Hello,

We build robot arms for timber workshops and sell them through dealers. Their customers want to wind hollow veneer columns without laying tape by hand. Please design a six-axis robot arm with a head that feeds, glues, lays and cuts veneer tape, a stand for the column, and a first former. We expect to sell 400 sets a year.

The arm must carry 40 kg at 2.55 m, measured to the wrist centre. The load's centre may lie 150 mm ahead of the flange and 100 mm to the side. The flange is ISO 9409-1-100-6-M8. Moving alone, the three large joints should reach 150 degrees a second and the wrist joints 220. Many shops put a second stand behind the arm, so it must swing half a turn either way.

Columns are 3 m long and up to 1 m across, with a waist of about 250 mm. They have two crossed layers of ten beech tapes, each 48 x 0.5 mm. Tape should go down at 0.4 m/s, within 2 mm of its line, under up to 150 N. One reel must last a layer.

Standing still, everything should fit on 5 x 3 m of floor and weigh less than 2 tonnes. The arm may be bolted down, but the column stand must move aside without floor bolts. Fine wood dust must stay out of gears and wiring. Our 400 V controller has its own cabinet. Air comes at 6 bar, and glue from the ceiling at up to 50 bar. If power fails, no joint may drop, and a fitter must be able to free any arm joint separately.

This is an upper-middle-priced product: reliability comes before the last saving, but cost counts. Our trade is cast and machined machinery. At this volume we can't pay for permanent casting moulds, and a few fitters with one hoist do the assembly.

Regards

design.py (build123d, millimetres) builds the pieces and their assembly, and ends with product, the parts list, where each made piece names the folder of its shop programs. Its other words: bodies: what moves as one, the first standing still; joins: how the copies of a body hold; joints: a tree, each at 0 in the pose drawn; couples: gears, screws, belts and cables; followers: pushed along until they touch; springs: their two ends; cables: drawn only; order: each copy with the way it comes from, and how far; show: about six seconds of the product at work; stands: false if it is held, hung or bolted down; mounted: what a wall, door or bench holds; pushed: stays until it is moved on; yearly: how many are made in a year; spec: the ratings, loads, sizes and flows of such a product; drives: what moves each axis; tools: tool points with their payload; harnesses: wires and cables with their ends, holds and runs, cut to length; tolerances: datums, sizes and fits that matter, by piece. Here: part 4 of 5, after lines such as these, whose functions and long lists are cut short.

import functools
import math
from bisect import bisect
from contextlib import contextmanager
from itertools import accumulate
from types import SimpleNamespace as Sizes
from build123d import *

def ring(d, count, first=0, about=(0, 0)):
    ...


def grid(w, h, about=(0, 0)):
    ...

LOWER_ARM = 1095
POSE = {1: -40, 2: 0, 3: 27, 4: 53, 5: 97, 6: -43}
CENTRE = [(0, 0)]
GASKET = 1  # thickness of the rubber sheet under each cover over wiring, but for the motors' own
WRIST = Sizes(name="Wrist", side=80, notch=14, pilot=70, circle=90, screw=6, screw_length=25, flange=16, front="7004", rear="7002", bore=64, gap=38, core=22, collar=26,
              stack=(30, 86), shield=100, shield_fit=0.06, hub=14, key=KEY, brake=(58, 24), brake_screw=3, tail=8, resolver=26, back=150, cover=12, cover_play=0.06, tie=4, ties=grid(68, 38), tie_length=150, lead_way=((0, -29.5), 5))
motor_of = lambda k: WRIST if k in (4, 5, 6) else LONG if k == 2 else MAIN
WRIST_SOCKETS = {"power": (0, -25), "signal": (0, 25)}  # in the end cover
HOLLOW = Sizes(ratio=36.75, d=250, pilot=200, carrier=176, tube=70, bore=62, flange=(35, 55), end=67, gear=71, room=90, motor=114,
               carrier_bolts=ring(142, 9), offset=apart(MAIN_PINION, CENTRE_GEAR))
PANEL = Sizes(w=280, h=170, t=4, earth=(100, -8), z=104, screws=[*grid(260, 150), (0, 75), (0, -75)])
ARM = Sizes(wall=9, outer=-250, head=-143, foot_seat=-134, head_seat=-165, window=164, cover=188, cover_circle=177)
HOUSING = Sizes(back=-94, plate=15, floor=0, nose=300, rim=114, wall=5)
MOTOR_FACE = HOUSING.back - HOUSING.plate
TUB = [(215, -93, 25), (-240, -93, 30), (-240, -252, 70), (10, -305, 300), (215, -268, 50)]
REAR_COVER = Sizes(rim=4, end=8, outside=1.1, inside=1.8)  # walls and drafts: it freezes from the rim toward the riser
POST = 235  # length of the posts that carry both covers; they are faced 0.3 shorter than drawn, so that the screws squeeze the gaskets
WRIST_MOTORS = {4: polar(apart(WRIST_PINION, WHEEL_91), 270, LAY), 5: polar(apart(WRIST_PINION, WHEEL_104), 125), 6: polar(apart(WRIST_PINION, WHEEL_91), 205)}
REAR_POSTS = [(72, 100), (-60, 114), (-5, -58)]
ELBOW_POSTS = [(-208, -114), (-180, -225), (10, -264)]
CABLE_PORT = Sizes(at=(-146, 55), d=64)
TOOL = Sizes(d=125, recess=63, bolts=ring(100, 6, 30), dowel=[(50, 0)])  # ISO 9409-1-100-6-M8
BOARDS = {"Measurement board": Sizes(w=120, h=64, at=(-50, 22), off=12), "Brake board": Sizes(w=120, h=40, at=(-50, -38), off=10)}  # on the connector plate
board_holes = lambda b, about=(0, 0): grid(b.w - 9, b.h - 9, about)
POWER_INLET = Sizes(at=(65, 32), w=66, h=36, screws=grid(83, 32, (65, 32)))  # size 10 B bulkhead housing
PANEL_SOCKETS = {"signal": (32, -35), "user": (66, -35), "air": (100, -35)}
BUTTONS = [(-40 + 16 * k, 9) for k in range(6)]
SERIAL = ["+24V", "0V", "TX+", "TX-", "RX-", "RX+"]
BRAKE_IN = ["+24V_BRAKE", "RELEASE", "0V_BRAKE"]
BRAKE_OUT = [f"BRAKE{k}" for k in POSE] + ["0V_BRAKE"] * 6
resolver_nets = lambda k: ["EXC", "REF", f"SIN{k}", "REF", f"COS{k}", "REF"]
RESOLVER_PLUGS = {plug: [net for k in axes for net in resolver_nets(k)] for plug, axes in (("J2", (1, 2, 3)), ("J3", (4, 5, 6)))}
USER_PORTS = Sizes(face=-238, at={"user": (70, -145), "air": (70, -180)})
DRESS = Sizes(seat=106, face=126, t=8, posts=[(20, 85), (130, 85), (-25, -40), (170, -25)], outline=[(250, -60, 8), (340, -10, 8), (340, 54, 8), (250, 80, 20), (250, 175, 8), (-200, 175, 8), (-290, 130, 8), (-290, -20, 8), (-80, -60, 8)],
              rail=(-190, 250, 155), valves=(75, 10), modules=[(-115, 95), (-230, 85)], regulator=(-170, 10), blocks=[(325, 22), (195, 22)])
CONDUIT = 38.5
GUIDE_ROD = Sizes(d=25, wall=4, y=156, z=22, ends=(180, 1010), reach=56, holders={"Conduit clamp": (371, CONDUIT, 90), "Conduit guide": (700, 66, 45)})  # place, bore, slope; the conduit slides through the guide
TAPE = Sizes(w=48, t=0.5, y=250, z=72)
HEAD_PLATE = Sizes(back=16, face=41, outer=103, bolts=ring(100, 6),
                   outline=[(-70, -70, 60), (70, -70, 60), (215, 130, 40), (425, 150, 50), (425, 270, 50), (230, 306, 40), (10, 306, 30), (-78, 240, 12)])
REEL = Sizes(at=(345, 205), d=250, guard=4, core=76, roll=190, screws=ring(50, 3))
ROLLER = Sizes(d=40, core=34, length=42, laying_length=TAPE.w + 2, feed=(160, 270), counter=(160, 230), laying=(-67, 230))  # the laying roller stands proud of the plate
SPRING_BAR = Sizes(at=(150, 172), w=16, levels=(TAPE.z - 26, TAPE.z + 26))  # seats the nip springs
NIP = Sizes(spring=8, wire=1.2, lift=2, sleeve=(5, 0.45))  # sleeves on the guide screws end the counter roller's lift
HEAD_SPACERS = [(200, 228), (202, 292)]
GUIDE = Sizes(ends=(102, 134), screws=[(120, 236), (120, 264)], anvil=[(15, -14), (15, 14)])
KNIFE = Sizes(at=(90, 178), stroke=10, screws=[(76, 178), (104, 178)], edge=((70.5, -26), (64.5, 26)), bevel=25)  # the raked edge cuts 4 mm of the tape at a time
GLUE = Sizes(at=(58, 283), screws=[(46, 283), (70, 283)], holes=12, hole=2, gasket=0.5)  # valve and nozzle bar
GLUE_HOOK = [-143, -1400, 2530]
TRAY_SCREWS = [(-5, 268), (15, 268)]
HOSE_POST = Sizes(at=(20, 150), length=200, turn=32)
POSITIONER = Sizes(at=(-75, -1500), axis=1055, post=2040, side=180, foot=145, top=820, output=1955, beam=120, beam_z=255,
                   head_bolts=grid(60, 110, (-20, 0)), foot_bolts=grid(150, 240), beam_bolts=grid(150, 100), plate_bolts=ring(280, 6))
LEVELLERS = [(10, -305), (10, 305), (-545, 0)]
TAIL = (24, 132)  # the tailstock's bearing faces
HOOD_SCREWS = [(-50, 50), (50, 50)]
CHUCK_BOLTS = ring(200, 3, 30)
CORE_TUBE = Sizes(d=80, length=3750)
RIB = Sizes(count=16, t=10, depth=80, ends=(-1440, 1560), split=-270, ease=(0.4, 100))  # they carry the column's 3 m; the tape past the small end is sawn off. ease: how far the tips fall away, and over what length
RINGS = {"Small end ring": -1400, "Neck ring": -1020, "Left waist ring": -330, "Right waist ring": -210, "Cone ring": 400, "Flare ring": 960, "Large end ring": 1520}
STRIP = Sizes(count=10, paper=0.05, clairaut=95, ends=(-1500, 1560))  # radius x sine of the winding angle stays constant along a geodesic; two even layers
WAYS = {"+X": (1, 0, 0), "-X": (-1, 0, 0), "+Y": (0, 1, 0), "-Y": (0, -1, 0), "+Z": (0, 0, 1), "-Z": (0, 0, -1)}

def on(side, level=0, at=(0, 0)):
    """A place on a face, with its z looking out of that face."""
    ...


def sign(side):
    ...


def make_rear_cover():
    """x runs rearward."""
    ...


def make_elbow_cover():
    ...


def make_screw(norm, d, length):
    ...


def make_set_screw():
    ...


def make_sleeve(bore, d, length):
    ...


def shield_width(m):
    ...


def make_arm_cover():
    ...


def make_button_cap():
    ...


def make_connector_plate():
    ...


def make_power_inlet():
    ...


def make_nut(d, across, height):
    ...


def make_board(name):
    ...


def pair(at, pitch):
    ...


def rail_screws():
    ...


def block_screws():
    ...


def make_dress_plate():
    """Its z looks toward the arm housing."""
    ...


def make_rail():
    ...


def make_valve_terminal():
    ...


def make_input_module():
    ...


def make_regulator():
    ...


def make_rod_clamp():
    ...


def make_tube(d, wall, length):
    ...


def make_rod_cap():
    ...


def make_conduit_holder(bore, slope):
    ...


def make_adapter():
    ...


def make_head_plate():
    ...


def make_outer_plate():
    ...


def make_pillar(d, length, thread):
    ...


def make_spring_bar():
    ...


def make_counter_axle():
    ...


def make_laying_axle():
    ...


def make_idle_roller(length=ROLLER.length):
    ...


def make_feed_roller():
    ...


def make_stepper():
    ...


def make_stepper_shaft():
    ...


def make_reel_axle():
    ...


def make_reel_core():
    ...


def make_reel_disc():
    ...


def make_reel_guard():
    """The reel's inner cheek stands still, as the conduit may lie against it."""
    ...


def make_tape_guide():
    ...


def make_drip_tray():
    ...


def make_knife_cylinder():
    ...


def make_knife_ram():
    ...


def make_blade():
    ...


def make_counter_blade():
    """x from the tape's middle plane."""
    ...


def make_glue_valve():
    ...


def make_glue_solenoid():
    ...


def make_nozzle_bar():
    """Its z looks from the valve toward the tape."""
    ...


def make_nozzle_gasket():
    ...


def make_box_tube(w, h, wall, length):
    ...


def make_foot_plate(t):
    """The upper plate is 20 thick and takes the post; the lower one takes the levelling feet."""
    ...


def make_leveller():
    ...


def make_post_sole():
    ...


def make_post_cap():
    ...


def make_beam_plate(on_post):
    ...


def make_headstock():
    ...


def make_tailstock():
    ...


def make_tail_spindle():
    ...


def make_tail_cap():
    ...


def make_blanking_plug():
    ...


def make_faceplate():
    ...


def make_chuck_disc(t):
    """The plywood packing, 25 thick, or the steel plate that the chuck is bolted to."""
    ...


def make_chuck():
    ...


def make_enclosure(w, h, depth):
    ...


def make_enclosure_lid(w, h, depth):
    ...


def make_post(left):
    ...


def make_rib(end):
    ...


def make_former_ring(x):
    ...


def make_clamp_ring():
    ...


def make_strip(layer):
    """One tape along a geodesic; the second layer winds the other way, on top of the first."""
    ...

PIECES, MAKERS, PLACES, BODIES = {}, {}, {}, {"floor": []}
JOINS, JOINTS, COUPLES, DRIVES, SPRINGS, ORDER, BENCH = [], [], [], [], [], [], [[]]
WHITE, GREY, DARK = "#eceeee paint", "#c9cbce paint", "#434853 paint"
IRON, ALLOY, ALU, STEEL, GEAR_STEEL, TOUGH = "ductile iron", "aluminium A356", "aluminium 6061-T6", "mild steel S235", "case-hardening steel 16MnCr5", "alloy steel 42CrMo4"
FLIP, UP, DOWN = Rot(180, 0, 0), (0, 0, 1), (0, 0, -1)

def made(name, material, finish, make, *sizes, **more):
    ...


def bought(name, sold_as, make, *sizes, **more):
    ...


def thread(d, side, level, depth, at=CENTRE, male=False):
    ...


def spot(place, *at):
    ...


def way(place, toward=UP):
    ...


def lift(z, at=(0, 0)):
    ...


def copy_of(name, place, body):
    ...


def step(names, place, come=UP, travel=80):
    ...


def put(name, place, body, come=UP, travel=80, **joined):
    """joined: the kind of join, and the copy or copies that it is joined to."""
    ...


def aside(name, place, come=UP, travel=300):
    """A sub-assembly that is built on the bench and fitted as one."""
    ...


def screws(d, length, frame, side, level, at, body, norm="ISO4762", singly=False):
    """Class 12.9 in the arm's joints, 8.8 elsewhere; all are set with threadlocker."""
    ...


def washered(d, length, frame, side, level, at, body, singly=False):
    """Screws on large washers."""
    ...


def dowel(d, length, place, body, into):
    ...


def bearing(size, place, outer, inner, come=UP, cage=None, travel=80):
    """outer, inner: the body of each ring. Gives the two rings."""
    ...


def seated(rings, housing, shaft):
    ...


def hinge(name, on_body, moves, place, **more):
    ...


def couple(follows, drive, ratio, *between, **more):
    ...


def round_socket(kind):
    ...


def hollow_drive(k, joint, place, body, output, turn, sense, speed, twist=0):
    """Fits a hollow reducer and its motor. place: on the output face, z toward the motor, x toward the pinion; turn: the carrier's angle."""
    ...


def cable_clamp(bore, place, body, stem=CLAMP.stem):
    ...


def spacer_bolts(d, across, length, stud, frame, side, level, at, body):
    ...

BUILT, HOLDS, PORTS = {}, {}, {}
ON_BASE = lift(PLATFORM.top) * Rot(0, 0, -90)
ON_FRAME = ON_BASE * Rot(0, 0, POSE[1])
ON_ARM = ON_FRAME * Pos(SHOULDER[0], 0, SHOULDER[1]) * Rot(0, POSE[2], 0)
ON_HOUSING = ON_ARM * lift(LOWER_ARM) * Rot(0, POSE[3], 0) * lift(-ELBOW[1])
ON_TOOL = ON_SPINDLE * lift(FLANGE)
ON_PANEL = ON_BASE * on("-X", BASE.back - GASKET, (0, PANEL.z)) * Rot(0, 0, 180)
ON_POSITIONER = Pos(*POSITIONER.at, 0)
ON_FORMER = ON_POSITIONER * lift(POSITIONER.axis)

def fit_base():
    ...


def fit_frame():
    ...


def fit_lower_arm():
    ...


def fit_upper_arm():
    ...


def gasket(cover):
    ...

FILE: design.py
def fit_covers():
    h, body, floor = ON_HOUSING, "arm housing", ARM.head + HOLLOW.motor
    with aside("connector plate", ON_PANEL, travel=80):
        panel, brake = put(made("Connector plate", STEEL, WHITE, make_connector_plate), ON_PANEL, "floor"), BOARDS["Brake board"]
        put(gasket("Panel"), ON_PANEL * lift(-GASKET), "floor", DOWN, glue=panel)
        for x, y in BUTTONS:
            put(bought("Button cap", "soft rubber cap 15 mm for a push button, glued on", make_button_cap, material="rubber NBR", finish="black rubber"), ON_PANEL * lift(PANEL.t, (brake.at[0] + x, brake.at[1] + y)), "floor", glue=panel)
        put(bought("Power inlet", "heavy-duty bulkhead connector size 10 B, three modules of 8 contacts 16 A 400 V", make_power_inlet, finish="grey paint", grams=190), ON_PANEL * lift(PANEL.t, POWER_INLET.at), "floor")
        screws(4, 8, ON_PANEL, "+Z", PANEL.t + 4, POWER_INLET.screws, "floor")
        PORTS["earth"] = screws(4, 5, ON_PANEL, "-Z", -1, [PANEL.earth], "floor")[0]
        for use, at in PANEL_SOCKETS.items():
            PORTS[use] = put(round_socket(use), ON_PANEL * lift(PANEL.t, at), "floor")
            put(bought("Socket nut", "lock nut M20x1.5", make_nut, 20, 24, 10, material="brass C360", finish="nickel", threads=thread(20, "+Z", 10, 10)), ON_PANEL * lift(-10, at), "floor", DOWN)
        for name, b in BOARDS.items():
            spacer_bolts(3, 5.5, b.off, 3, ON_PANEL, "-Z", 0, board_holes(b, b.at), "floor")
            put(made(name, "FR4", "green", make_board, name), ON_PANEL * on("-Z", -b.off, b.at), "floor")
            screws(3, 6, ON_PANEL, "-Z", -b.off - 1.6, board_holes(b, b.at), "floor")
    screws(6, 12, ON_PANEL, "+Z", PANEL.t, PANEL.screws, "floor", "ISO7380")
    for z in (0, LOWER_ARM):
        put(gasket("Arm"), ON_ARM * on("-Y", ARM.outer, (0, z)), "lower arm", glue="Lower arm-1")
        put(made("Arm cover", "aluminium 5052-H32", WHITE, make_arm_cover), ON_ARM * on("-Y", ARM.outer - GASKET, (0, z)), "lower arm")
        screws(5, 10, ON_ARM, "-Y", ARM.outer - GASKET - 3, ring(ARM.cover_circle, 4, 45, (0, z)), "lower arm", "ISO7380")
    put(gasket("Rear"), h * on("+X", MOTOR_FACE - GASKET), body, DOWN, 260, glue="Motor plate-1")
    put(gasket("Elbow"), h * on("-Y", HOUSING.rim + GASKET), body, DOWN, 260, glue="Arm housing-1")
    # The slit at the cable port is closed with foam cord and silicone once the rear cover is on; they are not drawn
    for name, make, side, level, posts, wall in (("Rear cover", make_rear_cover, "-X", MOTOR_FACE, REAR_POSTS, REAR_COVER.end),
                                                 ("Elbow cover", make_elbow_cover, "+Y", floor, ELBOW_POSTS, HOUSING.wall)):
        spacer_bolts(6, 10, POST, 9, h, side, level, posts, body)
        step([copy_of(made(name, ALLOY, WHITE, make), h * Rot(0, 0, 180) if side == "-X" else h, body)], h, WAYS[side], 260)
        screws(6, 16, h, side, level + sign(side) * (POST + wall), posts, body, "ISO7380")


def fit_dress_pack():
    h, body, face = ON_HOUSING, "arm housing", DRESS.face + DRESS.t
    spacer_bolts(8, 13, DRESS.face - DRESS.seat, 10, h, "+Y", DRESS.seat, DRESS.posts, body)
    put(made("Dress plate", "aluminium 5052-H32", "aluminium", make_dress_plate), h * on("-Y", face), body, DOWN)
    screws(8, 20, h, "+Y", face, DRESS.posts, body, "ISO7380")
    put(made("Rail", "aluminium 6063-T6", "aluminium", make_rail), h * on("+X", DRESS.rail[0], (face + 20, DRESS.rail[2])), body, (1, 0, 0))
    screws(5, 35, h, "+Y", face + 27, rail_screws(), body)
    units = [(bought("Valve terminal", "valve terminal 24 V, six 5/2 valves, with bus node and stepper output", make_valve_terminal, finish="#8d8b8c plastic", grams=1100), DRESS.valves, 150),
             (bought("Air regulator", "pressure regulator G1/4 with gauge", make_regulator, finish="grey plastic", grams=300), DRESS.regulator, 70),
             *((bought("Input module", "bus input module 24 V, four M12 ports", make_input_module, finish="black plastic", grams=150), at, 94) for at in DRESS.modules)]
    for name, at, pitch in units:
        put(name, h * on("+Y", face, at), body)
        screws(5, 20, h, "+Y", face + 12, pair(at, pitch), body)
    blocks = [put(bought("Rod clamp", "tube clamp DIN 3015, 25 mm", make_rod_clamp, material="PP", finish="black plastic"), h * on("+Y", face, at), body) for at in DRESS.blocks]
    line = h * on("+X", 0, (GUIDE_ROD.y, GUIDE_ROD.z))
    guide = put(made("Guide rod", "aluminium 6063-T6", "aluminium", make_tube, GUIDE_ROD.d, GUIDE_ROD.wall, GUIDE_ROD.ends[1] - GUIDE_ROD.ends[0]), line * lift(GUIDE_ROD.ends[0]), body, clamp=blocks)
    screws(5, 50, h, "+Y", face + 42, block_screws(), body)
    for name, (x, bore, slope) in GUIDE_ROD.holders.items():
        put(bought(name, f"{name.lower()} {bore} mm with a clamp for a 25 mm rod", make_conduit_holder, bore, slope, material="PA6", finish="black plastic"), line * lift(x), body, travel=700, clamp=guide)
    put(bought("Rod cap", "ribbed tube plug 25 x 4", make_rod_cap, material="LDPE", finish="grey plastic"), line * lift(GUIDE_ROD.ends[1]), body, press=guide)


def idler(name, place, axle, body, core="Idle roller", sleeve="Roller tyre", length=ROLLER.length):
    """A rubber-faced roller on two ball bearings."""
    seated(bearing("688", place * lift(-21), name, body), f"{core}-1", axle)
    roller = put(made(core, ALU, "aluminium", make_idle_roller, length), place, name)
    seated(bearing("688", place * lift(16), name, body), roller, axle)
    hinge(name, body, name, place)
    return tyre(place, name, roller, sleeve, length)


def tyre(place, body, roller, name="Roller tyre", length=ROLLER.length):
    sizes = (ROLLER.core - 1, ROLLER.d, length)
    return put(bought(name, "rubber roller sleeve {}x{}x{}".format(*sizes), make_sleeve, *sizes, material="rubber NBR", finish="black rubber"), place * lift(-length / 2), body, press=roller)

def fit_head():
    t, body, back, face, outer = ON_TOOL, "flange", HEAD_PLATE.back, HEAD_PLATE.face, HEAD_PLATE.outer
    dowel(8, 20, t * lift(-10, TOOL.dowel[0]), body, "Tool flange-1")
    put(made("Adapter", ALU, "aluminium", make_adapter), t, body)
    screws(8, 20, t, "+Z", back - 9, TOOL.bolts, body)
    with aside("winding head", t, travel=60):
        put(made("Head plate", "plywood", "#b98f6c plywood", make_head_plate), t * lift(back), body)
        put(made("Reel guard", "PET", "clear", make_reel_guard), t * lift(face, REEL.at), body)
        with aside("tape guide", t):
            mouth = t * on("+X", GUIDE.ends[0] - 2, (TAPE.y, TAPE.z))
            put(made("Tape guide", "PETG", "white plastic", make_tape_guide), t * lift(face), body)
            put(made("Counter blade", "tool steel O1", "steel", make_counter_blade), mouth, body, DOWN)
            step([copy_of(bought("Small tapping screw", "TAPPING 2.9x9.5", make_screw, "TAPPING", 2.9, 9.5), mouth * on("-Z", 0, at), body) for at in GUIDE.anvil], mouth, DOWN)
        put(made("Drip tray", "PETG", "white plastic", make_drip_tray), t * lift(face), body)
        name = bought("Tapping screw", "TAPPING 4.8x38", make_screw, "TAPPING", 4.8, 38)
        step([copy_of(name, t * on("-Z", back, at), body) for at in GUIDE.screws + TRAY_SCREWS], t, DOWN)
        with aside("knife", t):
            sold, ram = "guided compact cylinder 25 mm bore, 10 mm stroke, 6 bar", t * lift(TAPE.z, KNIFE.at)
            knife = step([copy_of(bought("Knife cylinder", sold, make_knife_cylinder, finish="aluminium", grams=220, threads=thread(5, "-Z", 0, 12, pair((0, 0), 28))), t * lift(face, KNIFE.at), body),
                          copy_of(bought("Knife ram", sold, make_knife_ram, finish="steel", grams=70, threads=thread(4, "+X", 7.8, 9, [(33, -16), (33, 16)])), ram, "knife")], t)
            put(made("Blade", "tool steel O1", "steel", make_blade), ram * on("+X", 7.8), "knife")
            screws(4, 8, ram, "+X", 9.8, [(33, -16), (33, 16)], "knife", "ISO7380")
        with aside("glue head", t, travel=160):
            nozzle, ports = t * on("-Y", GLUE.at[1] - 21, (GLUE.at[0], TAPE.z)), thread(5, "-Z", 0, 12, pair((0, 0), 24)) + thread(4, "-Y", -21, 10, pair((0, TAPE.z - face), 26)) + thread(12, "+Z", 134, 14)
            put(bought("Glue valve", "glue valve 60 bar, air-operated", make_glue_valve, finish="#8f8a88 paint", grams=850, threads=ports), t * lift(face, GLUE.at), body)
            put(bought("Glue solenoid", "pilot solenoid 24 V 2 W", make_glue_solenoid, finish="#8e2a26 plastic", grams=180, threads=thread(12, "+Z", 0, 12, male=True)), t * lift(face + 134, GLUE.at), body)
            put(made("Nozzle gasket", "PP", "white plastic", make_nozzle_gasket), nozzle, body)
            put(made("Nozzle bar", ALU, "aluminium", make_nozzle_bar), nozzle * lift(GLUE.gasket), body)
            screws(4, 12, nozzle, "+Z", 5 + GLUE.gasket, pair((0, 0), 26), body)
        with aside("counter roller", t):
            (x, y), front = ROLLER.counter, SPRING_BAR.at[1] + SPRING_BAR.w / 2
            put(made("Spring bar", ALU, "aluminium", make_spring_bar), t * Pos(x - 3, SPRING_BAR.at[1], face), body)
            for z in SPRING_BAR.levels:
                put(made("Stop sleeve", "stainless steel 304", "steel", make_tube, *NIP.sleeve, y - 4 - front - NIP.lift), t * on("+Y", front, (x, z)), body)
                spring = put(made("Nip spring", "spring steel", "steel", make_sleeve, NIP.spring - 2 * NIP.wire, NIP.spring, y - 4 - front), t * on("+Y", front, (x, z)), body)
                SPRINGS.append({"copy": spring, "from": [body, spot(t, x, front, z)], "to": ["nip", spot(t, x, y - 4, z)]})
            with aside("counter axle", t, (0, 1, 0)):
                counter = idler("counter roller", t * Pos(x, y, TAPE.z), put(made("Counter axle", "stainless steel 303", "steel", make_counter_axle), t * Pos(x, y, TAPE.z), "nip"), "nip")
            screws(4, 65, t, "+Y", y + 5, [(x, z) for z in SPRING_BAR.levels], body)
        axle = put(made("Laying axle", "stainless steel 303", "steel", make_laying_axle), t * lift(face, ROLLER.laying), body)
        idler("laying roller", t * lift(TAPE.z, ROLLER.laying), axle, body, "Laying roller", "Laying tyre", ROLLER.laying_length)  # it presses the tape's whole width
        step([copy_of(made("Head spacer", ALU, "aluminium", make_pillar, 12, outer - face, 5), t * lift(face, at), body) for at in HEAD_SPACERS], t)
        washered(5, 35, t, "-Z", back, [SPRING_BAR.at, ROLLER.laying, *HEAD_SPACERS, *KNIFE.screws, *GLUE.screws], body)
        with aside("feed", t):
            sold, feed = "stepper motor NEMA 23, 1.2 N m, 2 A", t * lift(0, ROLLER.feed)
            put(made("Outer plate", "plywood", "#b98f6c plywood", make_outer_plate), t * lift(outer), body)
            stepper = step([copy_of(bought("Stepper", sold, make_stepper, finish="black paint", grams=640, threads=thread(4, "-Z", 0, 10, grid(47.1, 47.1))), feed * lift(outer + 9), body),
                            copy_of(bought("Stepper shaft", sold, make_stepper_shaft, finish="steel", grams=33), feed * lift(outer + 9), "feed roller")], t)
            screws(4, 16, feed, "-Z", outer, grid(47.1, 47.1), body, "ISO7380")
            driver = tyre(feed * lift(TAPE.z) * FLIP, "feed roller", put(made("Feed roller", ALU, "aluminium", make_feed_roller), feed * lift(TAPE.z), "feed roller", DOWN))
            put(bought("Set screw", "ISO4026 M4x6", make_set_screw), feed * on("+X", 9.5, (0, TAPE.z + 25.5)), "feed roller")
        washered(5, 20, t, "+Z", outer + 9, [SPRING_BAR.at, *HEAD_SPACERS], body)
        reel = t * lift(TAPE.z, REEL.at)
        put(made("Reel axle", "stainless steel 303", "steel", make_reel_axle), t * lift(face + REEL.guard, REEL.at), body)
        felt = put(bought("Drag washer", "felt washer 20x30x3", make_sleeve, 20, 30, 3, material="felt", finish="grey felt"), t * lift(face + REEL.guard, REEL.at), body)  # keeps the reel from running on
        put(made("Hose post", ALU, "aluminium", make_pillar, 30, HOSE_POST.length, 8), t * on("-Z", back, HOSE_POST.at), body)
        washered(8, 45, t, "-Z", back, [REEL.at], body)
        washered(8, 40, t, "+Z", face, [HOSE_POST.at], body)
        with aside("reel", t):
            core = put(made("Reel core", "acetal (POM)", "white plastic", make_reel_core), reel, "reel")
            put(bought("Veneer roll", "roll of beech veneer tape 48 x 0.5", make_sleeve, REEL.core, REEL.roll, TAPE.w, material="beech", finish="beech", prop=True), reel * lift(-TAPE.w / 2), "reel", linked=core)  # the length of tape from here to the work is left out
            put(made("Reel disc", "acrylic", "clear", make_reel_disc), reel * lift(25), "reel")
            screws(4, 12, reel, "+Z", 28, REEL.screws, "reel", "ISO7380")
        put("Large washer M8", reel * lift(25.1), body)
        screws(8, 16, reel, "+Z", 27.1, CENTRE, body, "ISO7380")
        HOLDS["head"] = cable_clamp(CONDUIT, t * on("-Z", back - HOSE_POST.length, HOSE_POST.at) * Rot(0, 0, HOSE_POST.turn), body)
    washered(8, 40, t, "+Z", face, HEAD_PLATE.bolts[1:], body)
    hinge("reel", body, "reel", reel, holds_by=[felt, core])
    hinge("feed", body, "feed roller", feed * lift(outer))
    couple("counter roller", "feed", -1, counter, driver, friction=True)
    for name, at, travel in (("knife", KNIFE.at, [0, KNIFE.stroke]), ("nip", ROLLER.counter, [-NIP.lift, 0])):
        JOINTS.append({"name": name, "type": "slide", "on": body, "moves": name, "at": spot(t, *at, TAPE.z), "axis": way(t, (0, 1, 0)), "range": travel})
    DRIVES.extend([{"joint": "feed", "by": stepper, "rated": 0.8, "peak": 1.2, "speed": 1440}, {"joint": "knife", "by": knife, "rated": 260, "peak": 290, "speed": 200}])


def fit_stand(end, left):
    """A levelling foot and a post with its headstock or tailstock; x looks away from the former."""
    p, centre = POSITIONER, end * Pos(POSITIONER.output - POSITIONER.post, 0, POSITIONER.axis)
    with aside(f"foot {2 - left}", end):
        sole = put(made("Lower foot plate", STEEL, GREY, make_foot_plate, 15), end * lift(p.foot - 85), "floor")
        webs = [put(made("Foot web", STEEL, GREY, make_box_tube, 150, 50, 5, 540), end * on("+Y", -270, (10, p.foot - 45)), "floor", (0, -1, 0), weld=sole),
                put(made("Toe web", STEEL, GREY, make_box_tube, 150, 50, 5, 420), end * on("+X", -510, (0, p.foot - 45)), "floor", (0, 1, 0), weld=sole)]
        put(made("Upper foot plate", STEEL, GREY, make_foot_plate, 20), end * lift(p.foot - 20), "floor", weld=webs)
        name = bought("Levelling foot", "levelling foot M20x1.5, 80 mm", make_leveller, material=STEEL, finish="zinc steel", threads=thread(20, "+Z", 110, 90, male=True))
        nut = bought("Foot nut", "thin nut ISO 8675 M20x1.5", make_nut, 20, 30, 10, material=STEEL, finish="zinc steel", threads=thread(20, "+Z", 10, 10))
        step([copy_of(nut, end * lift(p.foot - 95, at), "floor") for at in LEVELLERS], end, DOWN)
        step([copy_of(name, end * lift(0, at), "floor") for at in LEVELLERS], end, DOWN)
    with aside(f"post {2 - left}", end):
        sole = put(made("Post sole", STEEL, DARK, make_post_sole), end * lift(p.foot), "floor")
        post = put(made("Left post" if left else "Right post", STEEL, DARK, make_post, left), end * lift(p.foot + 15), "floor", weld=sole)
        put(made("Post cap", STEEL, DARK, make_post_cap), end * lift(p.top - 20), "floor", weld=post)
        put(made("Beam pad", STEEL, DARK, make_beam_plate, True), end * on("-X", -p.side / 2, (0, p.beam_z)), "floor", weld=post)
        spindle = centre * on("+X") * Rot(0, 0, -90)
        if left:
            put(made("Headstock", IRON, WHITE, make_headstock), centre * Rot(0, 0, 180), "floor")
        else:
            tailstock = put(made("Tailstock", IRON, WHITE, make_tailstock), centre, "floor")
        screws(16, 40, end, "-Z", p.top - 20, p.head_bolts, "floor")
        if left:
            hinge("positioner", "floor", "former", centre * on("-X"))
            hollow_drive(7, "positioner", spindle, "floor", "former", 0, -1, 180, 180)
            for name, size, place in (("Terminal box", (200, 150, 190), centre * on("+X", HOLLOW.motor + 6, (0, HOOD_SCREWS[0][1]))), ("Junction box", (150, 175, 100), end * on("+X", p.side / 2, (0, p.foot + 455)))):
                sold = "steel enclosure {}x{}x{} with lid and terminals".format(*size)
                put(bought(name, sold, make_enclosure, *size, finish=WHITE, grams=2100), place, "floor")
                screws(6, 10, place, "+Z", 2, pair((0, 0), 100), "floor")
                put(bought(name + " lid", sold, make_enclosure_lid, *size, finish=WHITE, grams=400), place, "floor")
        else:
            for level, come in ((TAIL[0], DOWN), (TAIL[1] - 12, UP)):
                seated(bearing("71910", spindle * lift(level), "floor", "former", come), tailstock, "Tail spindle-1")
            put(made("Tail spindle", "steel C45", "blackened steel", make_tail_spindle), spindle, "former", DOWN, 150)
            put(made("Tail cap", "steel C45", "blackened steel", make_tail_cap), spindle * lift(TAIL[1]), "former")
            screws(10, 30, spindle, "+Z", TAIL[1] + 15, ring(28, 3), "former")
            put(bought("Blanking plug", "blanking plug 50 mm", make_blanking_plug, material="LDPE", finish="black plastic"), centre * on("-Y", -74, (78, 0)), "floor", press=tailstock)
        put(made("Faceplate", STEEL, "zinc steel", make_faceplate), spindle * FLIP, "former")
        screws(12, 25, spindle, "-Z", -8, HOLLOW.carrier_bolts, "former")
    step([copy_of("Washer M16", end * lift(p.foot + 15, at), "floor") for at in p.foot_bolts], end)
    screws(16, 35, end, "+Z", p.foot + 18, p.foot_bolts, "floor")
    return spindle * FLIP


def fit_positioner():
    p, along = POSITIONER, ON_FORMER * on("+X")
    faces = [fit_stand(ON_POSITIONER * Rot(0, 0, 180 * left) * Pos(p.post, 0, 0), left) for left in (True, False)]
    half = p.post - p.side / 2 - 32
    with aside("beam", ON_POSITIONER, (0, -1, 0)):
        beam = put(made("Beam", STEEL, DARK, make_box_tube, p.beam, p.beam, 5, 2 * half), ON_POSITIONER * on("+X", -half, (0, p.beam_z)), "floor")
        for side in ("+X", "-X"):
            put(made("Beam end", STEEL, DARK, make_beam_plate, False), ON_POSITIONER * on(side, sign(side) * half, (0, p.beam_z)), "floor", weld=beam)
    for side in ("+X", "-X"):
        screws(12, 30, ON_POSITIONER * lift(p.beam_z), side, -sign(side) * half, p.beam_bolts, "floor")
    with aside("former", ON_FORMER, (0, -1, 0), 700):
        tube = put(made("Core tube", "aluminium 6063-T6", "aluminium", make_tube, CORE_TUBE.d, 10, CORE_TUBE.length), along * lift(-CORE_TUBE.length / 2), "former")
        rings = {x: put(made(name, "MDF", "#c4a585 MDF", make_former_ring, x), along * lift(x - RIB.t / 2), "former", travel=3400) for name, x in RINGS.items()}
        for side, x in (("-Z", min(rings)), ("+Z", max(rings))):
            place = along * on(side, x + sign(side) * RIB.t / 2)
            put(bought("Clamp ring", "flanged tube clamp 80 mm", make_clamp_ring, material=ALU, finish="aluminium", threads=thread(8, "+Z", 22, 22, ring(120, 3))), place, "former", travel=700, clamp=tube)
            washered(8, 25, place, "-Z", -RIB.t, ring(120, 3), "former", singly=True)
        for end, name in enumerate(("Short rib", "Long rib")):
            for k in range(RIB.count):
                put(made(name, "MDF", "#c4a585 MDF", make_rib, end), ON_FORMER * Rot(360 * k / RIB.count, 0, 0) * lift(-RIB.t / 2), "former", (0, 1, 0), glue=[r for x, r in rings.items() if (x > RIB.split) == end])
        for k, face in enumerate(faces):
            with aside(f"chuck {k + 1}", face, DOWN):
                put(bought("Chuck", "three-jaw chuck 240 mm, scroll clamp", make_chuck, finish="#55524f steel", grams=27000, threads=thread(12, "-Z", 0, 24, CHUCK_BOLTS)), face * lift(60), "former", clamp=tube)
                put(made("Chuck plate", STEEL, "blackened steel", make_chuck_disc, 15), face * lift(45), "former", DOWN)
                screws(12, 35, face, "-Z", 45, CHUCK_BOLTS, "former")
                put(made("Chuck packing", "plywood", "#d2ab8c plywood", make_chuck_disc, 25), face * lift(20), "former", DOWN)
    for face in faces:
        screws(10, 55, face, "+Z", 60, p.plate_bolts, "former", singly=True)
    for layer, name in enumerate(("Inner veneer", "Outer veneer")):
        for k in range(STRIP.count):
            strip = copy_of(bought(name, f"beech veneer tape 48 x 0.5, layer {layer + 1}", make_strip, layer, material="beech", finish="#e2bfa3 beech", prop=True), ON_FORMER * Rot(360 * k / STRIP.count, 0, 0), "former")
            BENCH[-1].append({"put": [strip], "in_place": "wound"})
            JOINS.extend([[strip, "Inner veneer-1" if layer else "Outer veneer-1", "glue"]] if k or layer else [])


for fit in (fit_base, fit_frame, fit_lower_arm, fit_upper_arm, fit_covers, fit_dress_pack, fit_head, fit_positioner):
    fit()


# ---- Wiring. The controller, with its drives, contactors and stop circuit, stands in a cabinet of its own.
# Motors 1 to 6: 400 V from the cabinet's drives through the power inlet; in the rated cycle 10 A rms on axes 1 and 3, 12.5 A on axis 2, 3 A each on the wrist.
# Earth: one core to each motor, and a lead to the connector plate. The fuses of all rails are in the cabinet.
# Brakes: 24 V, 4.2 A in all, through the signal socket and the brake board, in two single wires beside each motor cable. The stop circuit opens the
#   drives' contactors and drops RELEASE, so that all springs close their brakes; the six buttons lift them singly, in a power cut from a battery in the cabinet.
# Resolvers: 24 V, 0.2 A, through the signal socket to the measurement board, which reads each over a screened cable.
# Head: 24 V, 3 A, CAN and air through the user lines, and the air through the regulator at 6 bar, to the valve terminal, which feeds stepper, knife, glue valve and input modules.
# Positioner: motor, brake and resolver are plugged into the junction box, and go on from there to the cabinet's seventh drive.
HARNESSES, CABLES = [], []
COLOURS = ["white", "brown", "green", "yellow", "grey", "pink"]
USER_CORES = [["+24V_USER", "1", "1", "red", 3], ["0V_USER", "2", "2", "black", 3], ["CAN_H", "3", "3", "white", 0.05], ["CAN_L", "4", "4", "blue", 0.05]]


def end(copy, by, place, out=0, exit=None, **more):
    return {"on": copy, "by": by, "at": spot(place, 0, 0, out), "out": way(place), "row": way(place, (1, 0, 0)), **({"exit": exit} if exit else {}), **more}


def hold(frame, at, along, **more):
    return {"at": spot(frame, *at), "along": way(frame, along), **more}


def via(frame, *points):
    return [spot(frame, *p) for p in points]


def cable(kind, start, finish, cores=None, **more):
    return {"kind": kind, "from": start, "to": finish, **({"cores": cores} if cores else {}), **more}


def motor_cores(k, pins):
    amps = 3 if k in WRIST_MOTORS else 12.5 if k == 2 else 10
    return [[f"{phase}{k}", str(a), str(b), colour, amps] for phase, a, b, colour in zip("UVW", pins, (1, 2, 4), ("brown", "black", "grey"))] + [["PE", str(pins[3]), "3", "green-yellow", 0]]


def resolver_cores(k, first=1):
    return [[net, str(first + n), str(n + 1), colour, 0.05] for n, (net, colour) in enumerate(zip(resolver_nets(k), COLOURS))]


def wire_motors():
    """Inside each motor: the leads of winding, brake and resolver to the two sockets."""
    for k, built in BUILT.items():
        m = motor_of(k)
        back = m.shield + shield_width(m) + m.brake[1]
        ways = {"winding": ((*m.lead_way[0], m.stack[1]), UP, (0, -29, m.back), DOWN, 112, (-3, -30, 139), (-24, -12, 140), (-16, -16, 143)), "brake": ((9, -20, back), UP, (5, -21, m.back), DOWN, 62, (26, -8, 141), (18, -4, 143)), "resolver": ((0, 13, m.back - 6), (0, 1, 0), (0, 24, m.back), DOWN, 56, (16, 12, 141), (20, 20, 141))} if m is WRIST else {
            "winding": ((21, 47, m.stack[1] + 10), UP, (22, 57, m.back - 29), DOWN, 48), "brake": ((16, 36, back), UP, (22, 57, m.back - 21), UP, 38), "resolver": ((-11, 23.6, m.back - 4), (-0.4, 0.9, 0), (-22, 57, m.back - 24), UP, 47)}
        nets = {"winding": [(net, f"AWG{24 if m is WRIST else 16} {colour} PTFE", amps) for net, a, b, colour, amps in motor_cores(k, range(4))[:4 if m is WRIST else 3]],  # an M23 socket earths its own shell
                "brake": [(f"BRAKE{k}", "AWG26 red PTFE", 0.9), ("0V_BRAKE", "AWG26 blue PTFE", 0.9)], "resolver": [(net, f"AWG30 {colour} PTFE", 0.05) for net, colour in zip(resolver_nets(k), COLOURS)]}
        for (name, (start, out, finish, into, length, *slack)), unit in zip(ways.items(), (built.by[0], built.brake, built.resolver)):
            tip = lambda copy, by, at, toward: {"on": copy, "by": by, "at": spot(built.place, *at), "out": way(built.place, toward), "row": way(built.place, (1, 0, 0)), "pitch": 1.3 if m is WRIST else 2.2}
            HARNESSES.append({"name": f"Motor {k} {name}", "after": built.resolver if m is WRIST else built.sockets["signal"],
                              "ends": {"unit": tip(unit, "lead", start, out), "socket": tip(built.sockets["signal" if name == "resolver" else "power"], "solder", finish, into)},
                              "runs": [["unit", length, *via(built.place, *slack), "socket"]], "wires": [[net, f"unit.{n}", f"socket.{n}", size, amps] for n, (net, size, amps) in enumerate(nets[name], 1)]})


def wire_panel():
    behind = ON_PANEL * on("-Z", PANEL.t - 14, PANEL_SOCKETS["signal"])
    nets = SERIAL + BRAKE_IN
    HARNESSES.append({
        "name": "Panel", "after": "Brake board-1",
        "ends": {"in": end(PORTS["signal"], "solder", behind, pins={str(n): spot(behind, *p, 0) for n, p in enumerate(ring(13, len(nets)), 1)}),
                 "smb": {"board": "Measurement board-1", "ref": "J1"}, "brakes": {"board": "Brake board-1", "ref": "J1"}},
        "holds": {"fork": hold(ON_PANEL, (*PANEL_SOCKETS["signal"], -34), DOWN)},
        "runs": [["in", 23, "fork"], {"via": ["fork", 115, "smb"], "cover": "twisted"}, ["fork", 150, "brakes"]],
        "wires": [[net, f"in.{n}", f"smb.{n}", f"AWG26 {colour}", 0.2] for n, (net, colour) in enumerate(zip(SERIAL, COLOURS), 1)]
        + [[net, f"in.{n + 6}", f"brakes.{n}", f"AWG20 {colour}", 4.2] for n, (net, colour) in enumerate(zip(BRAKE_IN, ("red", "orange", "black")), 1)]})
    inlet, screw = ON_PANEL * on("-Z", -10, (POWER_INLET.at[0] + 29, POWER_INLET.at[1] - 14)), ON_PANEL * on("-X", PANEL.earth[0], (PANEL.earth[1], 0))
    HARNESSES.append({"name": "Earth", "after": PORTS["earth"], "ends": {"inlet": end("Power inlet-1", "screw", inlet), "plate": end(PORTS["earth"], "ring M4", screw) | {"row": way(ON_PANEL, DOWN)}},
                      "runs": [["inlet", 110, "plate"]], "wires": [["PE", "inlet.1", "plate.1", "2.5 mm2 green-yellow flex"]]})


def wire_arm():
    h, behind = ON_HOUSING, lambda use: ON_PANEL * on("-Z", PANEL.t - 14, PANEL_SOCKETS[use])
    inside = lambda use: h * on("+X", USER_PORTS.face + 14, USER_PORTS.at[use])
    inlet = ON_PANEL * on("-Z", -10, POWER_INLET.at)
    ends = {"inlet": end("Power inlet-1", "spring", inlet, pins={str(4 * i + j + 1): spot(inlet, 10 * i - 25, 7 * j - 10.5, 0) for i in range(6) for j in range(4)}, after="@connector plate"),
            "brakes": {"board": "Brake board-1", "ref": "J2"}, **{plug: {"board": "Measurement board-1", "ref": plug, "keyed": "by the length of its branch"} for plug in RESOLVER_PLUGS},
            "user in": end(PORTS["user"], "solder", behind("user"), pitch=4), "user out": end(PORTS["upper user"], "solder", inside("user"), pitch=4),
            "air in": end(PORTS["air"], "fitting", behind("air")), "air out": end(PORTS["upper air"], "fitting", inside("air"))}
    cables, wires = [cable("4x0.5 screened robot cable", "user in", "user out", USER_CORES), cable("black PU hose", "air in", "air out", d=8)], []
    for k in POSE:
        built, small = BUILT[k], k in WRIST_MOTORS
        for use, by in zip(built.sockets, ("Mini-Fit 2x3", "Micro-Fit 2x3") if small else ("M23 6", "M23 12")):
            ends[f"{use} {k}"] = end(built.sockets[use], by, built.mouths[use], 3 if small else 20, way(ON_FRAME, DOWN if k == 1 else (0, -1, 0)) if k < 3 else None, fitted_in_place=True, keyed="by the length of its branch")
        cables += [cable(f"4x{0.5 if small else 4 if k == 2 else 2.5} screened robot cable", "inlet", f"power {k}", motor_cores(k, range(4 * k - 3, 4 * k + 1))),
                   cable("6x0.14 screened robot cable", "J3" if small else "J2", f"signal {k}", resolver_cores(k, 6 * ((k - 1) % 3) + 1))]
        wires += [[BRAKE_OUT[pin - 1], f"brakes.{pin}", f"power {k}.{to}", f"AWG24 {colour} flex 600 V", 0.5 if small else 0.9] for pin, to, colour in ((k, 5, "red"), (k + 6, 6, "blue"))]
    holds = {**{name: HOLDS[name] for name in ("base", "deck", "neck", "barrel", "grommet", "arm", "tub")},
             "fan": hold(ON_BASE, (-215, 0, 62), (1, 0, 0)), "wrist": hold(h, (-250, 55, -56), (-1, 0, 0))}
    runs = [*({"via": [name, length, "fan"], "cover": "ties"} for name, length in (("inlet", 230), ("brakes", 190), ("J2", 225), ("J3", 205), ("user in", 220), ("air in", 235))), {"via": ["fan", 130, "base"], "cover": "ties"},
            {"via": ["base", 535, *via(ON_FRAME, (0, -12, 170), (-12, -4, 290)), "deck"], "cover": "braid"},
            *(["deck", 380, *via(ON_FRAME, *points), name] for name, points in (
                ("power 1", [(-40, 215, 350), (-100, 180, 350)]), ("signal 1", [(-50, 215, 345), (-130, 180, 350)]), ("power 2", [(-20, 215, 420), (-10, 160, 500)]), ("signal 2", [(-35, 215, 430), (-15, 150, 520)]))),
            {"via": ["base", 600, *via(ON_FRAME, (0, 12, 170), (10, 8, 290), (5, 55, 440)), "neck"], "cover": "braid"},
            {"via": ["neck", 300, *via(ON_FRAME, (120, 30, 690)), "barrel", 820, *via(ON_FRAME, (340, 140, 760), (270, 170, 930)), "grommet", 320, "arm", 675,
                     *via(ON_ARM, (0, -218, 980), (0, -150, LOWER_ARM), (0, -40, LOWER_ARM)), "tub"], "cover": "braid"},
            *(["tub", length, name] for name, length in (("user out", 145), ("air out", 140), ("power 3", 310), ("signal 3", 190))),
            {"via": ["tub", 240, spot(h, *CABLE_PORT.at, TUB[0][1]), "wrist"], "cover": "ties"},
            *(["wrist", length, f"{use} {k}"] for k, lengths in ((4, (165, 170)), (5, (220, 175)), (6, (185, 160))) for use, length in zip(WRIST_SOCKETS, lengths))]
    HARNESSES.append({"name": "Manipulator", "after": "@upper arm", "ends": ends, "holds": holds, "runs": runs, "wires": wires, "cables": cables})


def wire_dress_pack():
    # The input modules are fed from the bus; the sensors on their free ports are left out
    h, t, valves = ON_HOUSING, ON_TOOL, PLACES["Valve terminal"][0]
    port = lambda by, x, y, z: end("Valve terminal-1", by, valves * Pos(x, y, z))
    outside = lambda use, by, exit: end(PORTS["upper " + use], by, h * on("-X", USER_PORTS.face, USER_PORTS.at[use]), 20, way(h, exit))
    regulator = lambda side: end("Air regulator-1", "fitting", PLACES["Air regulator"][0] * on(side, sign(side) * 22, (0, 32)))
    module = lambda k, x: end(f"Input module-{k + 1}", "M12 4", PLACES["Input module"][k] * Pos(x, 0, 36), exit=way(h, (0, 0, 1)), keyed="pins in, sockets out")
    hose, bus = cable("black PU hose", "from", "to", d=8), cable("4x0.25 cable", "from", "to", [[*core[:4], 0.05] for core in USER_CORES])
    for name, ends, run, line in (
            ("User cable", (outside("user", "M23 6", (0, 0.8, -0.6)), port("M12 4", -56, 28, 62)), (860, (-250, 170, -230), (-130, 225, -340), (20, 240, -320), (30, 270, -140)),
             cable("4x0.5 screened robot cable", "from", "to", USER_CORES)),
            ("Air supply", (outside("air", "fitting", (-1, 0, 0)), regulator("-X")), (460, (-370, 110, -140), (-370, 160, -30), (-280, 168, 10)), hose),
            ("Regulated air", (regulator("+X"), end("Valve terminal-1", "fitting", valves * on("-X", -66, (0, 32)))), (165,), hose),
            ("First bus lead", (end("Valve terminal-1", "M12 4", valves * on("-Y", -45, (-56, 48))), module(0, 27)), (260, (0, 195, 180), (-70, 200, 185)), bus),
            ("Second bus lead", (module(0, -27), module(1, 27)), (200, (-140, 200, 190), (-205, 200, 185)), bus)):
        HARNESSES.append({"name": name, "ends": dict(zip(("from", "to"), ends)), "runs": [["from", run[0], *via(h, *run[1:]), "to"]], "cables": [line]})
    clamp, guide = ((x, GUIDE_ROD.y + GUIDE_ROD.reach, GUIDE_ROD.z) for x, bore, slope in GUIDE_ROD.holders.values())
    knife, glue = PLACES["Knife cylinder"][0], PLACES["Glue valve"][0]
    lines = {"cut": (port("fitting", 37.5, 30, 64), end("Knife cylinder-1", "fitting", knife * Pos(0, -12, 56))),
             "return": (port("fitting", 37.5, 14, 64), end("Knife cylinder-1", "fitting", knife * Pos(0, 8, 56))),
             "pilot": (port("fitting", 22.5, 30, 64), end("Glue valve-1", "fitting", glue * on("-Y", -18, (0, 118)))),
             "stepper": (port("M12 5", -56, 0, 62), end("Stepper-1", "JST XH 4", PLACES["Stepper"][0] * on("+X", 36, (0, 48)))),  # sealed in with silicone
             "solenoid": (port("M8 3", -56, -28, 62), end("Glue solenoid-1", "M8 3", PLACES["Glue solenoid"][0] * on("-Y", -15, (0, 48))))}
    HARNESSES.append({
        "name": "Head", "ends": {f"{name} {side}": e for name, both in lines.items() for side, e in zip(("out", "in"), both)},
        "holds": {"rod": hold(h, clamp, DOWN, by="Conduit clamp-1"), "head": HOLDS["head"]},
        "runs": [*([f"{name} out", 520 + 20 * n, *via(h, (200, 290, -60 + 15 * n), (330, 220, 110)), "rod"] for n, name in enumerate(lines)),
                 {"via": ["rod", 2840, *via(h, (370, 204, -130), (318, 210, -314), (336, 210, -463), (448, 204, -484), (550, 204, -382), (620, 204, -140), guide),
                          *via(h, (770, 110, 140), (810, -70, 100), (900, -160, -10), (1020, -150, -20), (1063, -118, 89), (1020, -10, 190), (1040, 140, 240), (1170, 190, 290), (1300, 80, 230)), "head"], "cover": "conduit 29"},
                 *(["head", 880 if name == "stepper" else 640, *via(t, (-90, 150 - 8 * n, -170), (-105, 150 - 8 * n, -20), (-70, 140, 130 + 10 * n)), f"{name} in"] for n, name in enumerate(lines))],
        "cables": [*(cable("blue PU hose", f"{name} out", f"{name} in", d=6) for name in ("cut", "return", "pilot")),
                   cable("4x0.34 robot cable", "stepper out", "stepper in", [[net, str(n), str(n), colour, 2] for n, (net, colour) in enumerate(zip(("A+", "A-", "B+", "B-"), COLOURS), 1)]),
                   cable("2x0.25 robot cable", "solenoid out", "solenoid in", [["GLUE", "1", "1", "brown", 0.1], ["0V_USER", "3", "3", "blue", 0.1]])]})
    whip, joint = [["flange", spot(glue, 0, 36, 16), way(t, (0, 1, 0))], ["flange", spot(t, 120, 335, -35), way(t, (1, 0, -0.6))]], ["flange", spot(t, 259, 320, -80), way(t, (1, 0, 0))]
    CABLES.extend([{"d": 24, "finish": "#d0301e plastic", "through": [*whip, joint]}, {"d": 16, "finish": "#27506e rubber", "through": [joint, ["floor", GLUE_HOOK, [0.5, -0.1, 0.85]]]}])  # the glue hose hangs from overhead


def wire_positioner():
    # The leads of the terminal box on the headstock are left out
    built, junction = BUILT[7], PLACES["Junction box"][0]
    lines = {"power": ("6x1.5 screened cable", motor_cores(7, (1, 2, 4, 3)) + [["BRAKE7", "5", "5", "red", 0.9], ["0V_BRAKE", "6", "6", "blue", 0.9]], "M23 6"), "signal": ("6x0.14 screened cable", resolver_cores(7), "M23 12")}
    for n, (use, (kind, cores, plug)) in enumerate(lines.items()):
        HARNESSES.append({"name": f"Positioner {use}", "ends": {"motor": end(built.sockets[use], plug, built.mouths[use], 20), "box": end("Junction box-1", plug, junction * on("-X", -75, (40 - 50 * n, 40)))},
                          "runs": [["motor", 460, "box"]], "cables": [cable(kind, "box", "motor", cores)]})


for wire in (wire_motors, wire_panel, wire_arm, wire_dress_pack, wire_positioner):
    wire()


def copies(name):
    return [MAKERS[name]().moved(place) for place in PLACES[name]]


if __name__ == "__main__":
    assembly = Compound(children=[
        *copies("Platform plate"),  # Platform plate
        *copies("Platform beam"),  # Platform beam
        *copies("Platform bearer"),  # Platform bearer
        *copies("Base"),  # Base
        *copies("Washer M16"),  # Washer M16
        *copies("Screw M16x60"),  # Screw M16x60
        *copies("Oil plug"),  # Oil plug
        *copies("Stop slide"),  # Stop slide
        *copies("Stop pin"),  # Stop pin
        *copies("Stop bush"),  # Stop bush
        *copies("Large washer M10"),  # Large washer M10
        *copies("Screw M10x40"),  # Screw M10x40
        *copies("Cable clamp 33x45"),  # Cable clamp 33x45
        *copies("Frame"),  # Frame
        *copies("Damper"),  # Damper
        *copies("Hollow reducer case"),  # Hollow reducer case
        *copies("Hollow reducer carrier"),  # Hollow reducer carrier
        *copies("Hollow reducer centre gear"),  # Hollow reducer centre gear
        *copies("Lip seal 70"),  # Lip seal 70
        *copies("O-ring 200"),  # O-ring 200
        *copies("Screw M10x35"),  # Screw M10x35
        *copies("Main motor flange"),  # Main motor flange
        *copies("Lip seal 25"),  # Lip seal 25
        *copies("Bearing 6205 outer"),  # Bearing 6205 outer
        *copies("Bearing 6205 inner"),  # Bearing 6205 inner
        *copies("Main motor shaft"),  # Main motor shaft
        *copies("Main rotor"),  # Main rotor
        *copies("Main motor housing"),  # Main motor housing
        *copies("Main stator"),  # Main stator
        *copies("Main motor shield"),  # Main motor shield
        *copies("Bearing 6204 outer"),  # Bearing 6204 outer
        *copies("Bearing 6204 inner"),  # Bearing 6204 inner
        *copies("Key"),  # Key
        *copies("Key 5x3x12"),  # Key 5x3x12
        *copies("Key 5x3x25"),  # Key 5x3x25
        *copies("Key 5x5x12"),  # Key 5x5x12
        *copies("Key 6x6x14"),  # Key 6x6x14
        *copies("Main brake"),  # Main brake
        *copies("Main brake disc"),  # Main brake disc
        *copies("Screw M5x45"),  # Screw M5x45
        *copies("Main resolver stator"),  # Main resolver stator
        *copies("Main resolver rotor"),  # Main resolver rotor
        *copies("Power socket"),  # Power socket
        *copies("Signal socket"),  # Signal socket
        *copies("Main motor cover"),  # Main motor cover
        *copies("Main tie bolt"),  # Main tie bolt
        *copies("Main pinion"),  # Main pinion
        *copies("O-ring 110"),  # O-ring 110
        *copies("Pedestal"),  # Pedestal
        *copies("Screw M12x40"),  # Screw M12x40
        *copies("Shoulder reducer input"),  # Shoulder reducer input
        *copies("Shoulder reducer case"),  # Shoulder reducer case
        *copies("Shoulder reducer carrier"),  # Shoulder reducer carrier
        *copies("Face ring"),  # Face ring
        *copies("Screw M16x55"),  # Screw M16x55
        *copies("Shoulder motor shaft"),  # Shoulder motor shaft
        *copies("Shoulder rotor"),  # Shoulder rotor
        *copies("Shoulder motor housing"),  # Shoulder motor housing
        *copies("Shoulder stator"),  # Shoulder stator
        *copies("Shoulder tie bolt"),  # Shoulder tie bolt
        *copies("Cable clamp 23x90"),  # Cable clamp 23x90
        *copies("Cable clamp 27x45"),  # Cable clamp 27x45
        *copies("Lower arm"),  # Lower arm
        *copies("Screw M12x50"),  # Screw M12x50
        *copies("Cable clamp 27x25"),  # Cable clamp 27x25
        *copies("Cable grommet"),  # Cable grommet
        *copies("Blind grommet"),  # Blind grommet
        *copies("Arm housing"),  # Arm housing
        *copies("Tube shaft"),  # Tube shaft
        *copies("Forearm"),  # Forearm
        *copies("Screw M8x25"),  # Screw M8x25
        *copies("Lip seal 105"),  # Lip seal 105
        *copies("Bearing 32018 outer"),  # Bearing 32018 outer
        *copies("Bearing 32018 inner"),  # Bearing 32018 inner
        *copies("Bearing 32916 outer"),  # Bearing 32916 outer
        *copies("Bearing 32916 inner"),  # Bearing 32916 inner
        *copies("Bearing 6201 outer"),  # Bearing 6201 outer
        *copies("Bearing 6201 inner"),  # Bearing 6201 inner
        *copies("Preload shim"),  # Preload shim
        *copies("Tube wheel"),  # Tube wheel
        *copies("Screw M8x45"),  # Screw M8x45
        *copies("Wrist fork"),  # Wrist fork
        *copies("Tilt housing"),  # Tilt housing
        *copies("Bearing 6000 outer"),  # Bearing 6000 outer
        *copies("Bearing 6000 inner"),  # Bearing 6000 inner
        *copies("Cross bevel"),  # Cross bevel
        *copies("Lip seal 50"),  # Lip seal 50
        *copies("Bearing 71910 outer"),  # Bearing 71910 outer
        *copies("Bearing 71910 inner"),  # Bearing 71910 inner
        *copies("Drive trunnion"),  # Drive trunnion
        *copies("Crown shim"),  # Crown shim
        *copies("Crown wheel"),  # Crown wheel
        *copies("Button screw M5x10"),  # Button screw M5x10
        *copies("Cross shaft"),  # Cross shaft
        *copies("Hollow trunnion"),  # Hollow trunnion
        *copies("Countersunk screw M4x35"),  # Countersunk screw M4x35
        *copies("Bearing 6003 outer"),  # Bearing 6003 outer
        *copies("Bearing 6003 inner"),  # Bearing 6003 inner
        *copies("Screw M6x35"),  # Screw M6x35
        *copies("Spindle"),  # Spindle
        *copies("Bevel shim"),  # Bevel shim
        *copies("Spindle bevel"),  # Spindle bevel
        *copies("Inner spacer"),  # Inner spacer
        *copies("Outer spacer"),  # Outer spacer
        *copies("Nose cap"),  # Nose cap
        *copies("Lip seal 60"),  # Lip seal 60
        *copies("Screw M5x12"),  # Screw M5x12
        *copies("Tool flange"),  # Tool flange
        *copies("Screw M6x25"),  # Screw M6x25
        *copies("Bevel pinion"),  # Bevel pinion
        *copies("Bearing 7002 outer"),  # Bearing 7002 outer
        *copies("Bearing 7002 inner"),  # Bearing 7002 inner
        *copies("Bearing 7002 balls"),  # Bearing 7002 balls
        *copies("Pinion spacer"),  # Pinion spacer
        *copies("Cheek cover"),  # Cheek cover
        *copies("O-ring 135"),  # O-ring 135
        *copies("Button screw M3x12"),  # Button screw M3x12
        *copies("Bearing keeper"),  # Bearing keeper
        *copies("Button screw M4x8"),  # Button screw M4x8
        *copies("Input wheel"),  # Input wheel
        *copies("Inner shaft"),  # Inner shaft
        *copies("Inner shaft gear"),  # Inner shaft gear
        *copies("Outer shaft"),  # Outer shaft
        *copies("Shaft bush"),  # Shaft bush
        *copies("Outer shaft gear"),  # Outer shaft gear
        *copies("Screw M8x30"),  # Screw M8x30
        *copies("Bearing 6805 outer"),  # Bearing 6805 outer
        *copies("Bearing 6805 inner"),  # Bearing 6805 inner
        *copies("Lay shaft"),  # Lay shaft
        *copies("Wheel 104"),  # Wheel 104
        *copies("Wheel 91"),  # Wheel 91
        *copies("Dowel 6x20"),  # Dowel 6x20
        *copies("Motor plate"),  # Motor plate
        *copies("Screw M6x20"),  # Screw M6x20
        *copies("Wrist motor flange"),  # Wrist motor flange
        *copies("Lip seal 20"),  # Lip seal 20
        *copies("Bearing 7004 outer"),  # Bearing 7004 outer
        *copies("Bearing 7004 inner"),  # Bearing 7004 inner
        *copies("Bearing 7004 balls"),  # Bearing 7004 balls
        *copies("Pinion shaft 4"),  # Pinion shaft 4
        *copies("Wrist rotor"),  # Wrist rotor
        *copies("Wrist motor housing"),  # Wrist motor housing
        *copies("Wrist stator"),  # Wrist stator
        *copies("Wrist motor shield"),  # Wrist motor shield
        *copies("Wrist brake"),  # Wrist brake
        *copies("Wrist brake disc"),  # Wrist brake disc
        *copies("Screw M3x30"),  # Screw M3x30
        *copies("Wrist resolver stator"),  # Wrist resolver stator
        *copies("Wrist resolver rotor"),  # Wrist resolver rotor
        *copies("Wrist motor cover"),  # Wrist motor cover
        *copies("Motor socket"),  # Motor socket
        *copies("Wrist tie bolt"),  # Wrist tie bolt
        *copies("O-ring 70"),  # O-ring 70
        *copies("Pinion shaft 5"),  # Pinion shaft 5
        *copies("Pinion shaft 6"),  # Pinion shaft 6
        *copies("Cable clamp 27x80"),  # Cable clamp 27x80
        *copies("User socket"),  # User socket
        *copies("Air socket"),  # Air socket
        *copies("Connector plate"),  # Connector plate
        *copies("Power inlet"),  # Power inlet
        *copies("Screw M4x8"),  # Screw M4x8
        *copies("Screw M4x5"),  # Screw M4x5
        *copies("Socket nut"),  # Socket nut
        *copies("Spacer bolt M3x12"),  # Spacer bolt M3x12
        *copies("Measurement board"),  # Measurement board
        *copies("Screw M3x6"),  # Screw M3x6
        *copies("Spacer bolt M3x10"),  # Spacer bolt M3x10
        *copies("Brake board"),  # Brake board
        *copies("Panel gasket"),  # Panel gasket
        *copies("Button cap"),  # Button cap
        *copies("Arm gasket"),  # Arm gasket
        *copies("Rear gasket"),  # Rear gasket
        *copies("Elbow gasket"),  # Elbow gasket
        *copies("Button screw M6x12"),  # Button screw M6x12
        *copies("Arm cover"),  # Arm cover
        *copies("Spacer bolt M6x235"),  # Spacer bolt M6x235
        *copies("Rear cover"),  # Rear cover
        *copies("Button screw M6x16"),  # Button screw M6x16
        *copies("Elbow cover"),  # Elbow cover
        *copies("Spacer bolt M8x20"),  # Spacer bolt M8x20
        *copies("Dress plate"),  # Dress plate
        *copies("Button screw M8x20"),  # Button screw M8x20
        *copies("Rail"),  # Rail
        *copies("Screw M5x35"),  # Screw M5x35
        *copies("Valve terminal"),  # Valve terminal
        *copies("Screw M5x20"),  # Screw M5x20
        *copies("Air regulator"),  # Air regulator
        *copies("Input module"),  # Input module
        *copies("Rod clamp"),  # Rod clamp
        *copies("Guide rod"),  # Guide rod
        *copies("Screw M5x50"),  # Screw M5x50
        *copies("Conduit clamp"),  # Conduit clamp
        *copies("Conduit guide"),  # Conduit guide
        *copies("Rod cap"),  # Rod cap
        *copies("Dowel 8x20"),  # Dowel 8x20
        *copies("Adapter"),  # Adapter
        *copies("Screw M8x20"),  # Screw M8x20
        *copies("Head plate"),  # Head plate
        *copies("Reel guard"),  # Reel guard
        *copies("Tape guide"),  # Tape guide
        *copies("Counter blade"),  # Counter blade
        *copies("Small tapping screw"),  # Small tapping screw
        *copies("Drip tray"),  # Drip tray
        *copies("Tapping screw"),  # Tapping screw
        *copies("Knife cylinder"),  # Knife cylinder
        *copies("Knife ram"),  # Knife ram
        *copies("Blade"),  # Blade
        *copies("Glue valve"),  # Glue valve

        *copies("Glue solenoid"),  # Glue solenoid
        *copies("Nozzle gasket"),  # Nozzle gasket
        *copies("Nozzle bar"),  # Nozzle bar
        *copies("Screw M4x12"),  # Screw M4x12
        *copies("Spring bar"),  # Spring bar
        *copies("Stop sleeve"),  # Stop sleeve
        *copies("Nip spring"),  # Nip spring
        *copies("Counter axle"),  # Counter axle
        *copies("Bearing 688 outer"),  # Bearing 688 outer
        *copies("Bearing 688 inner"),  # Bearing 688 inner
        *copies("Idle roller"),  # Idle roller
        *copies("Roller tyre"),  # Roller tyre
        *copies("Screw M4x65"),  # Screw M4x65
        *copies("Laying axle"),  # Laying axle
        *copies("Laying roller"),  # Laying roller
        *copies("Laying tyre"),  # Laying tyre
        *copies("Head spacer"),  # Head spacer
        *copies("Large washer M5"),  # Large washer M5
        *copies("Outer plate"),  # Outer plate
        *copies("Stepper"),  # Stepper
        *copies("Stepper shaft"),  # Stepper shaft
        *copies("Button screw M4x16"),  # Button screw M4x16
        *copies("Feed roller"),  # Feed roller
        *copies("Set screw"),  # Set screw
        *copies("Reel axle"),  # Reel axle
        *copies("Drag washer"),  # Drag washer
        *copies("Hose post"),  # Hose post
        *copies("Large washer M8"),  # Large washer M8
        *copies("Screw M8x40"),  # Screw M8x40
        *copies("Reel core"),  # Reel core
        *copies("Veneer roll"),  # Veneer roll
        *copies("Reel disc"),  # Reel disc
        *copies("Button screw M4x12"),  # Button screw M4x12
        *copies("Button screw M8x16"),  # Button screw M8x16
        *copies("Cable clamp 38.5x45"),  # Cable clamp 38.5x45
        *copies("Lower foot plate"),  # Lower foot plate
        *copies("Foot web"),  # Foot web
        *copies("Toe web"),  # Toe web
        *copies("Upper foot plate"),  # Upper foot plate
        *copies("Foot nut"),  # Foot nut
        *copies("Levelling foot"),  # Levelling foot
        *copies("Post sole"),  # Post sole
        *copies("Left post"),  # Left post
        *copies("Post cap"),  # Post cap
        *copies("Beam pad"),  # Beam pad
        *copies("Headstock"),  # Headstock
        *copies("Screw M16x40"),  # Screw M16x40
        *copies("Terminal box"),  # Terminal box
        *copies("Screw M6x10"),  # Screw M6x10
        *copies("Terminal box lid"),  # Terminal box lid
        *copies("Junction box"),  # Junction box
        *copies("Junction box lid"),  # Junction box lid
        *copies("Faceplate"),  # Faceplate
        *copies("Screw M12x25"),  # Screw M12x25
        *copies("Screw M16x35"),  # Screw M16x35
        *copies("Right post"),  # Right post
        *copies("Tailstock"),  # Tailstock
        *copies("Tail spindle"),  # Tail spindle
        *copies("Tail cap"),  # Tail cap
        *copies("Screw M10x30"),  # Screw M10x30
        *copies("Blanking plug"),  # Blanking plug
        *copies("Beam"),  # Beam
        *copies("Beam end"),  # Beam end
        *copies("Screw M12x30"),  # Screw M12x30
        *copies("Core tube"),  # Core tube
        *copies("Small end ring"),  # Small end ring
        *copies("Neck ring"),  # Neck ring
        *copies("Left waist ring"),  # Left waist ring
        *copies("Right waist ring"),  # Right waist ring
        *copies("Cone ring"),  # Cone ring
        *copies("Flare ring"),  # Flare ring
        *copies("Large end ring"),  # Large end ring
        *copies("Clamp ring"),  # Clamp ring
        *copies("Short rib"),  # Short rib
        *copies("Long rib"),  # Long rib
        *copies("Chuck"),  # Chuck
        *copies("Chuck plate"),  # Chuck plate
        *copies("Screw M12x35"),  # Screw M12x35
        *copies("Chuck packing"),  # Chuck packing
        *copies("Screw M10x55"),  # Screw M10x55
        *copies("Inner veneer"),  # Inner veneer
        *copies("Outer veneer"),  # Outer veneer
    ])
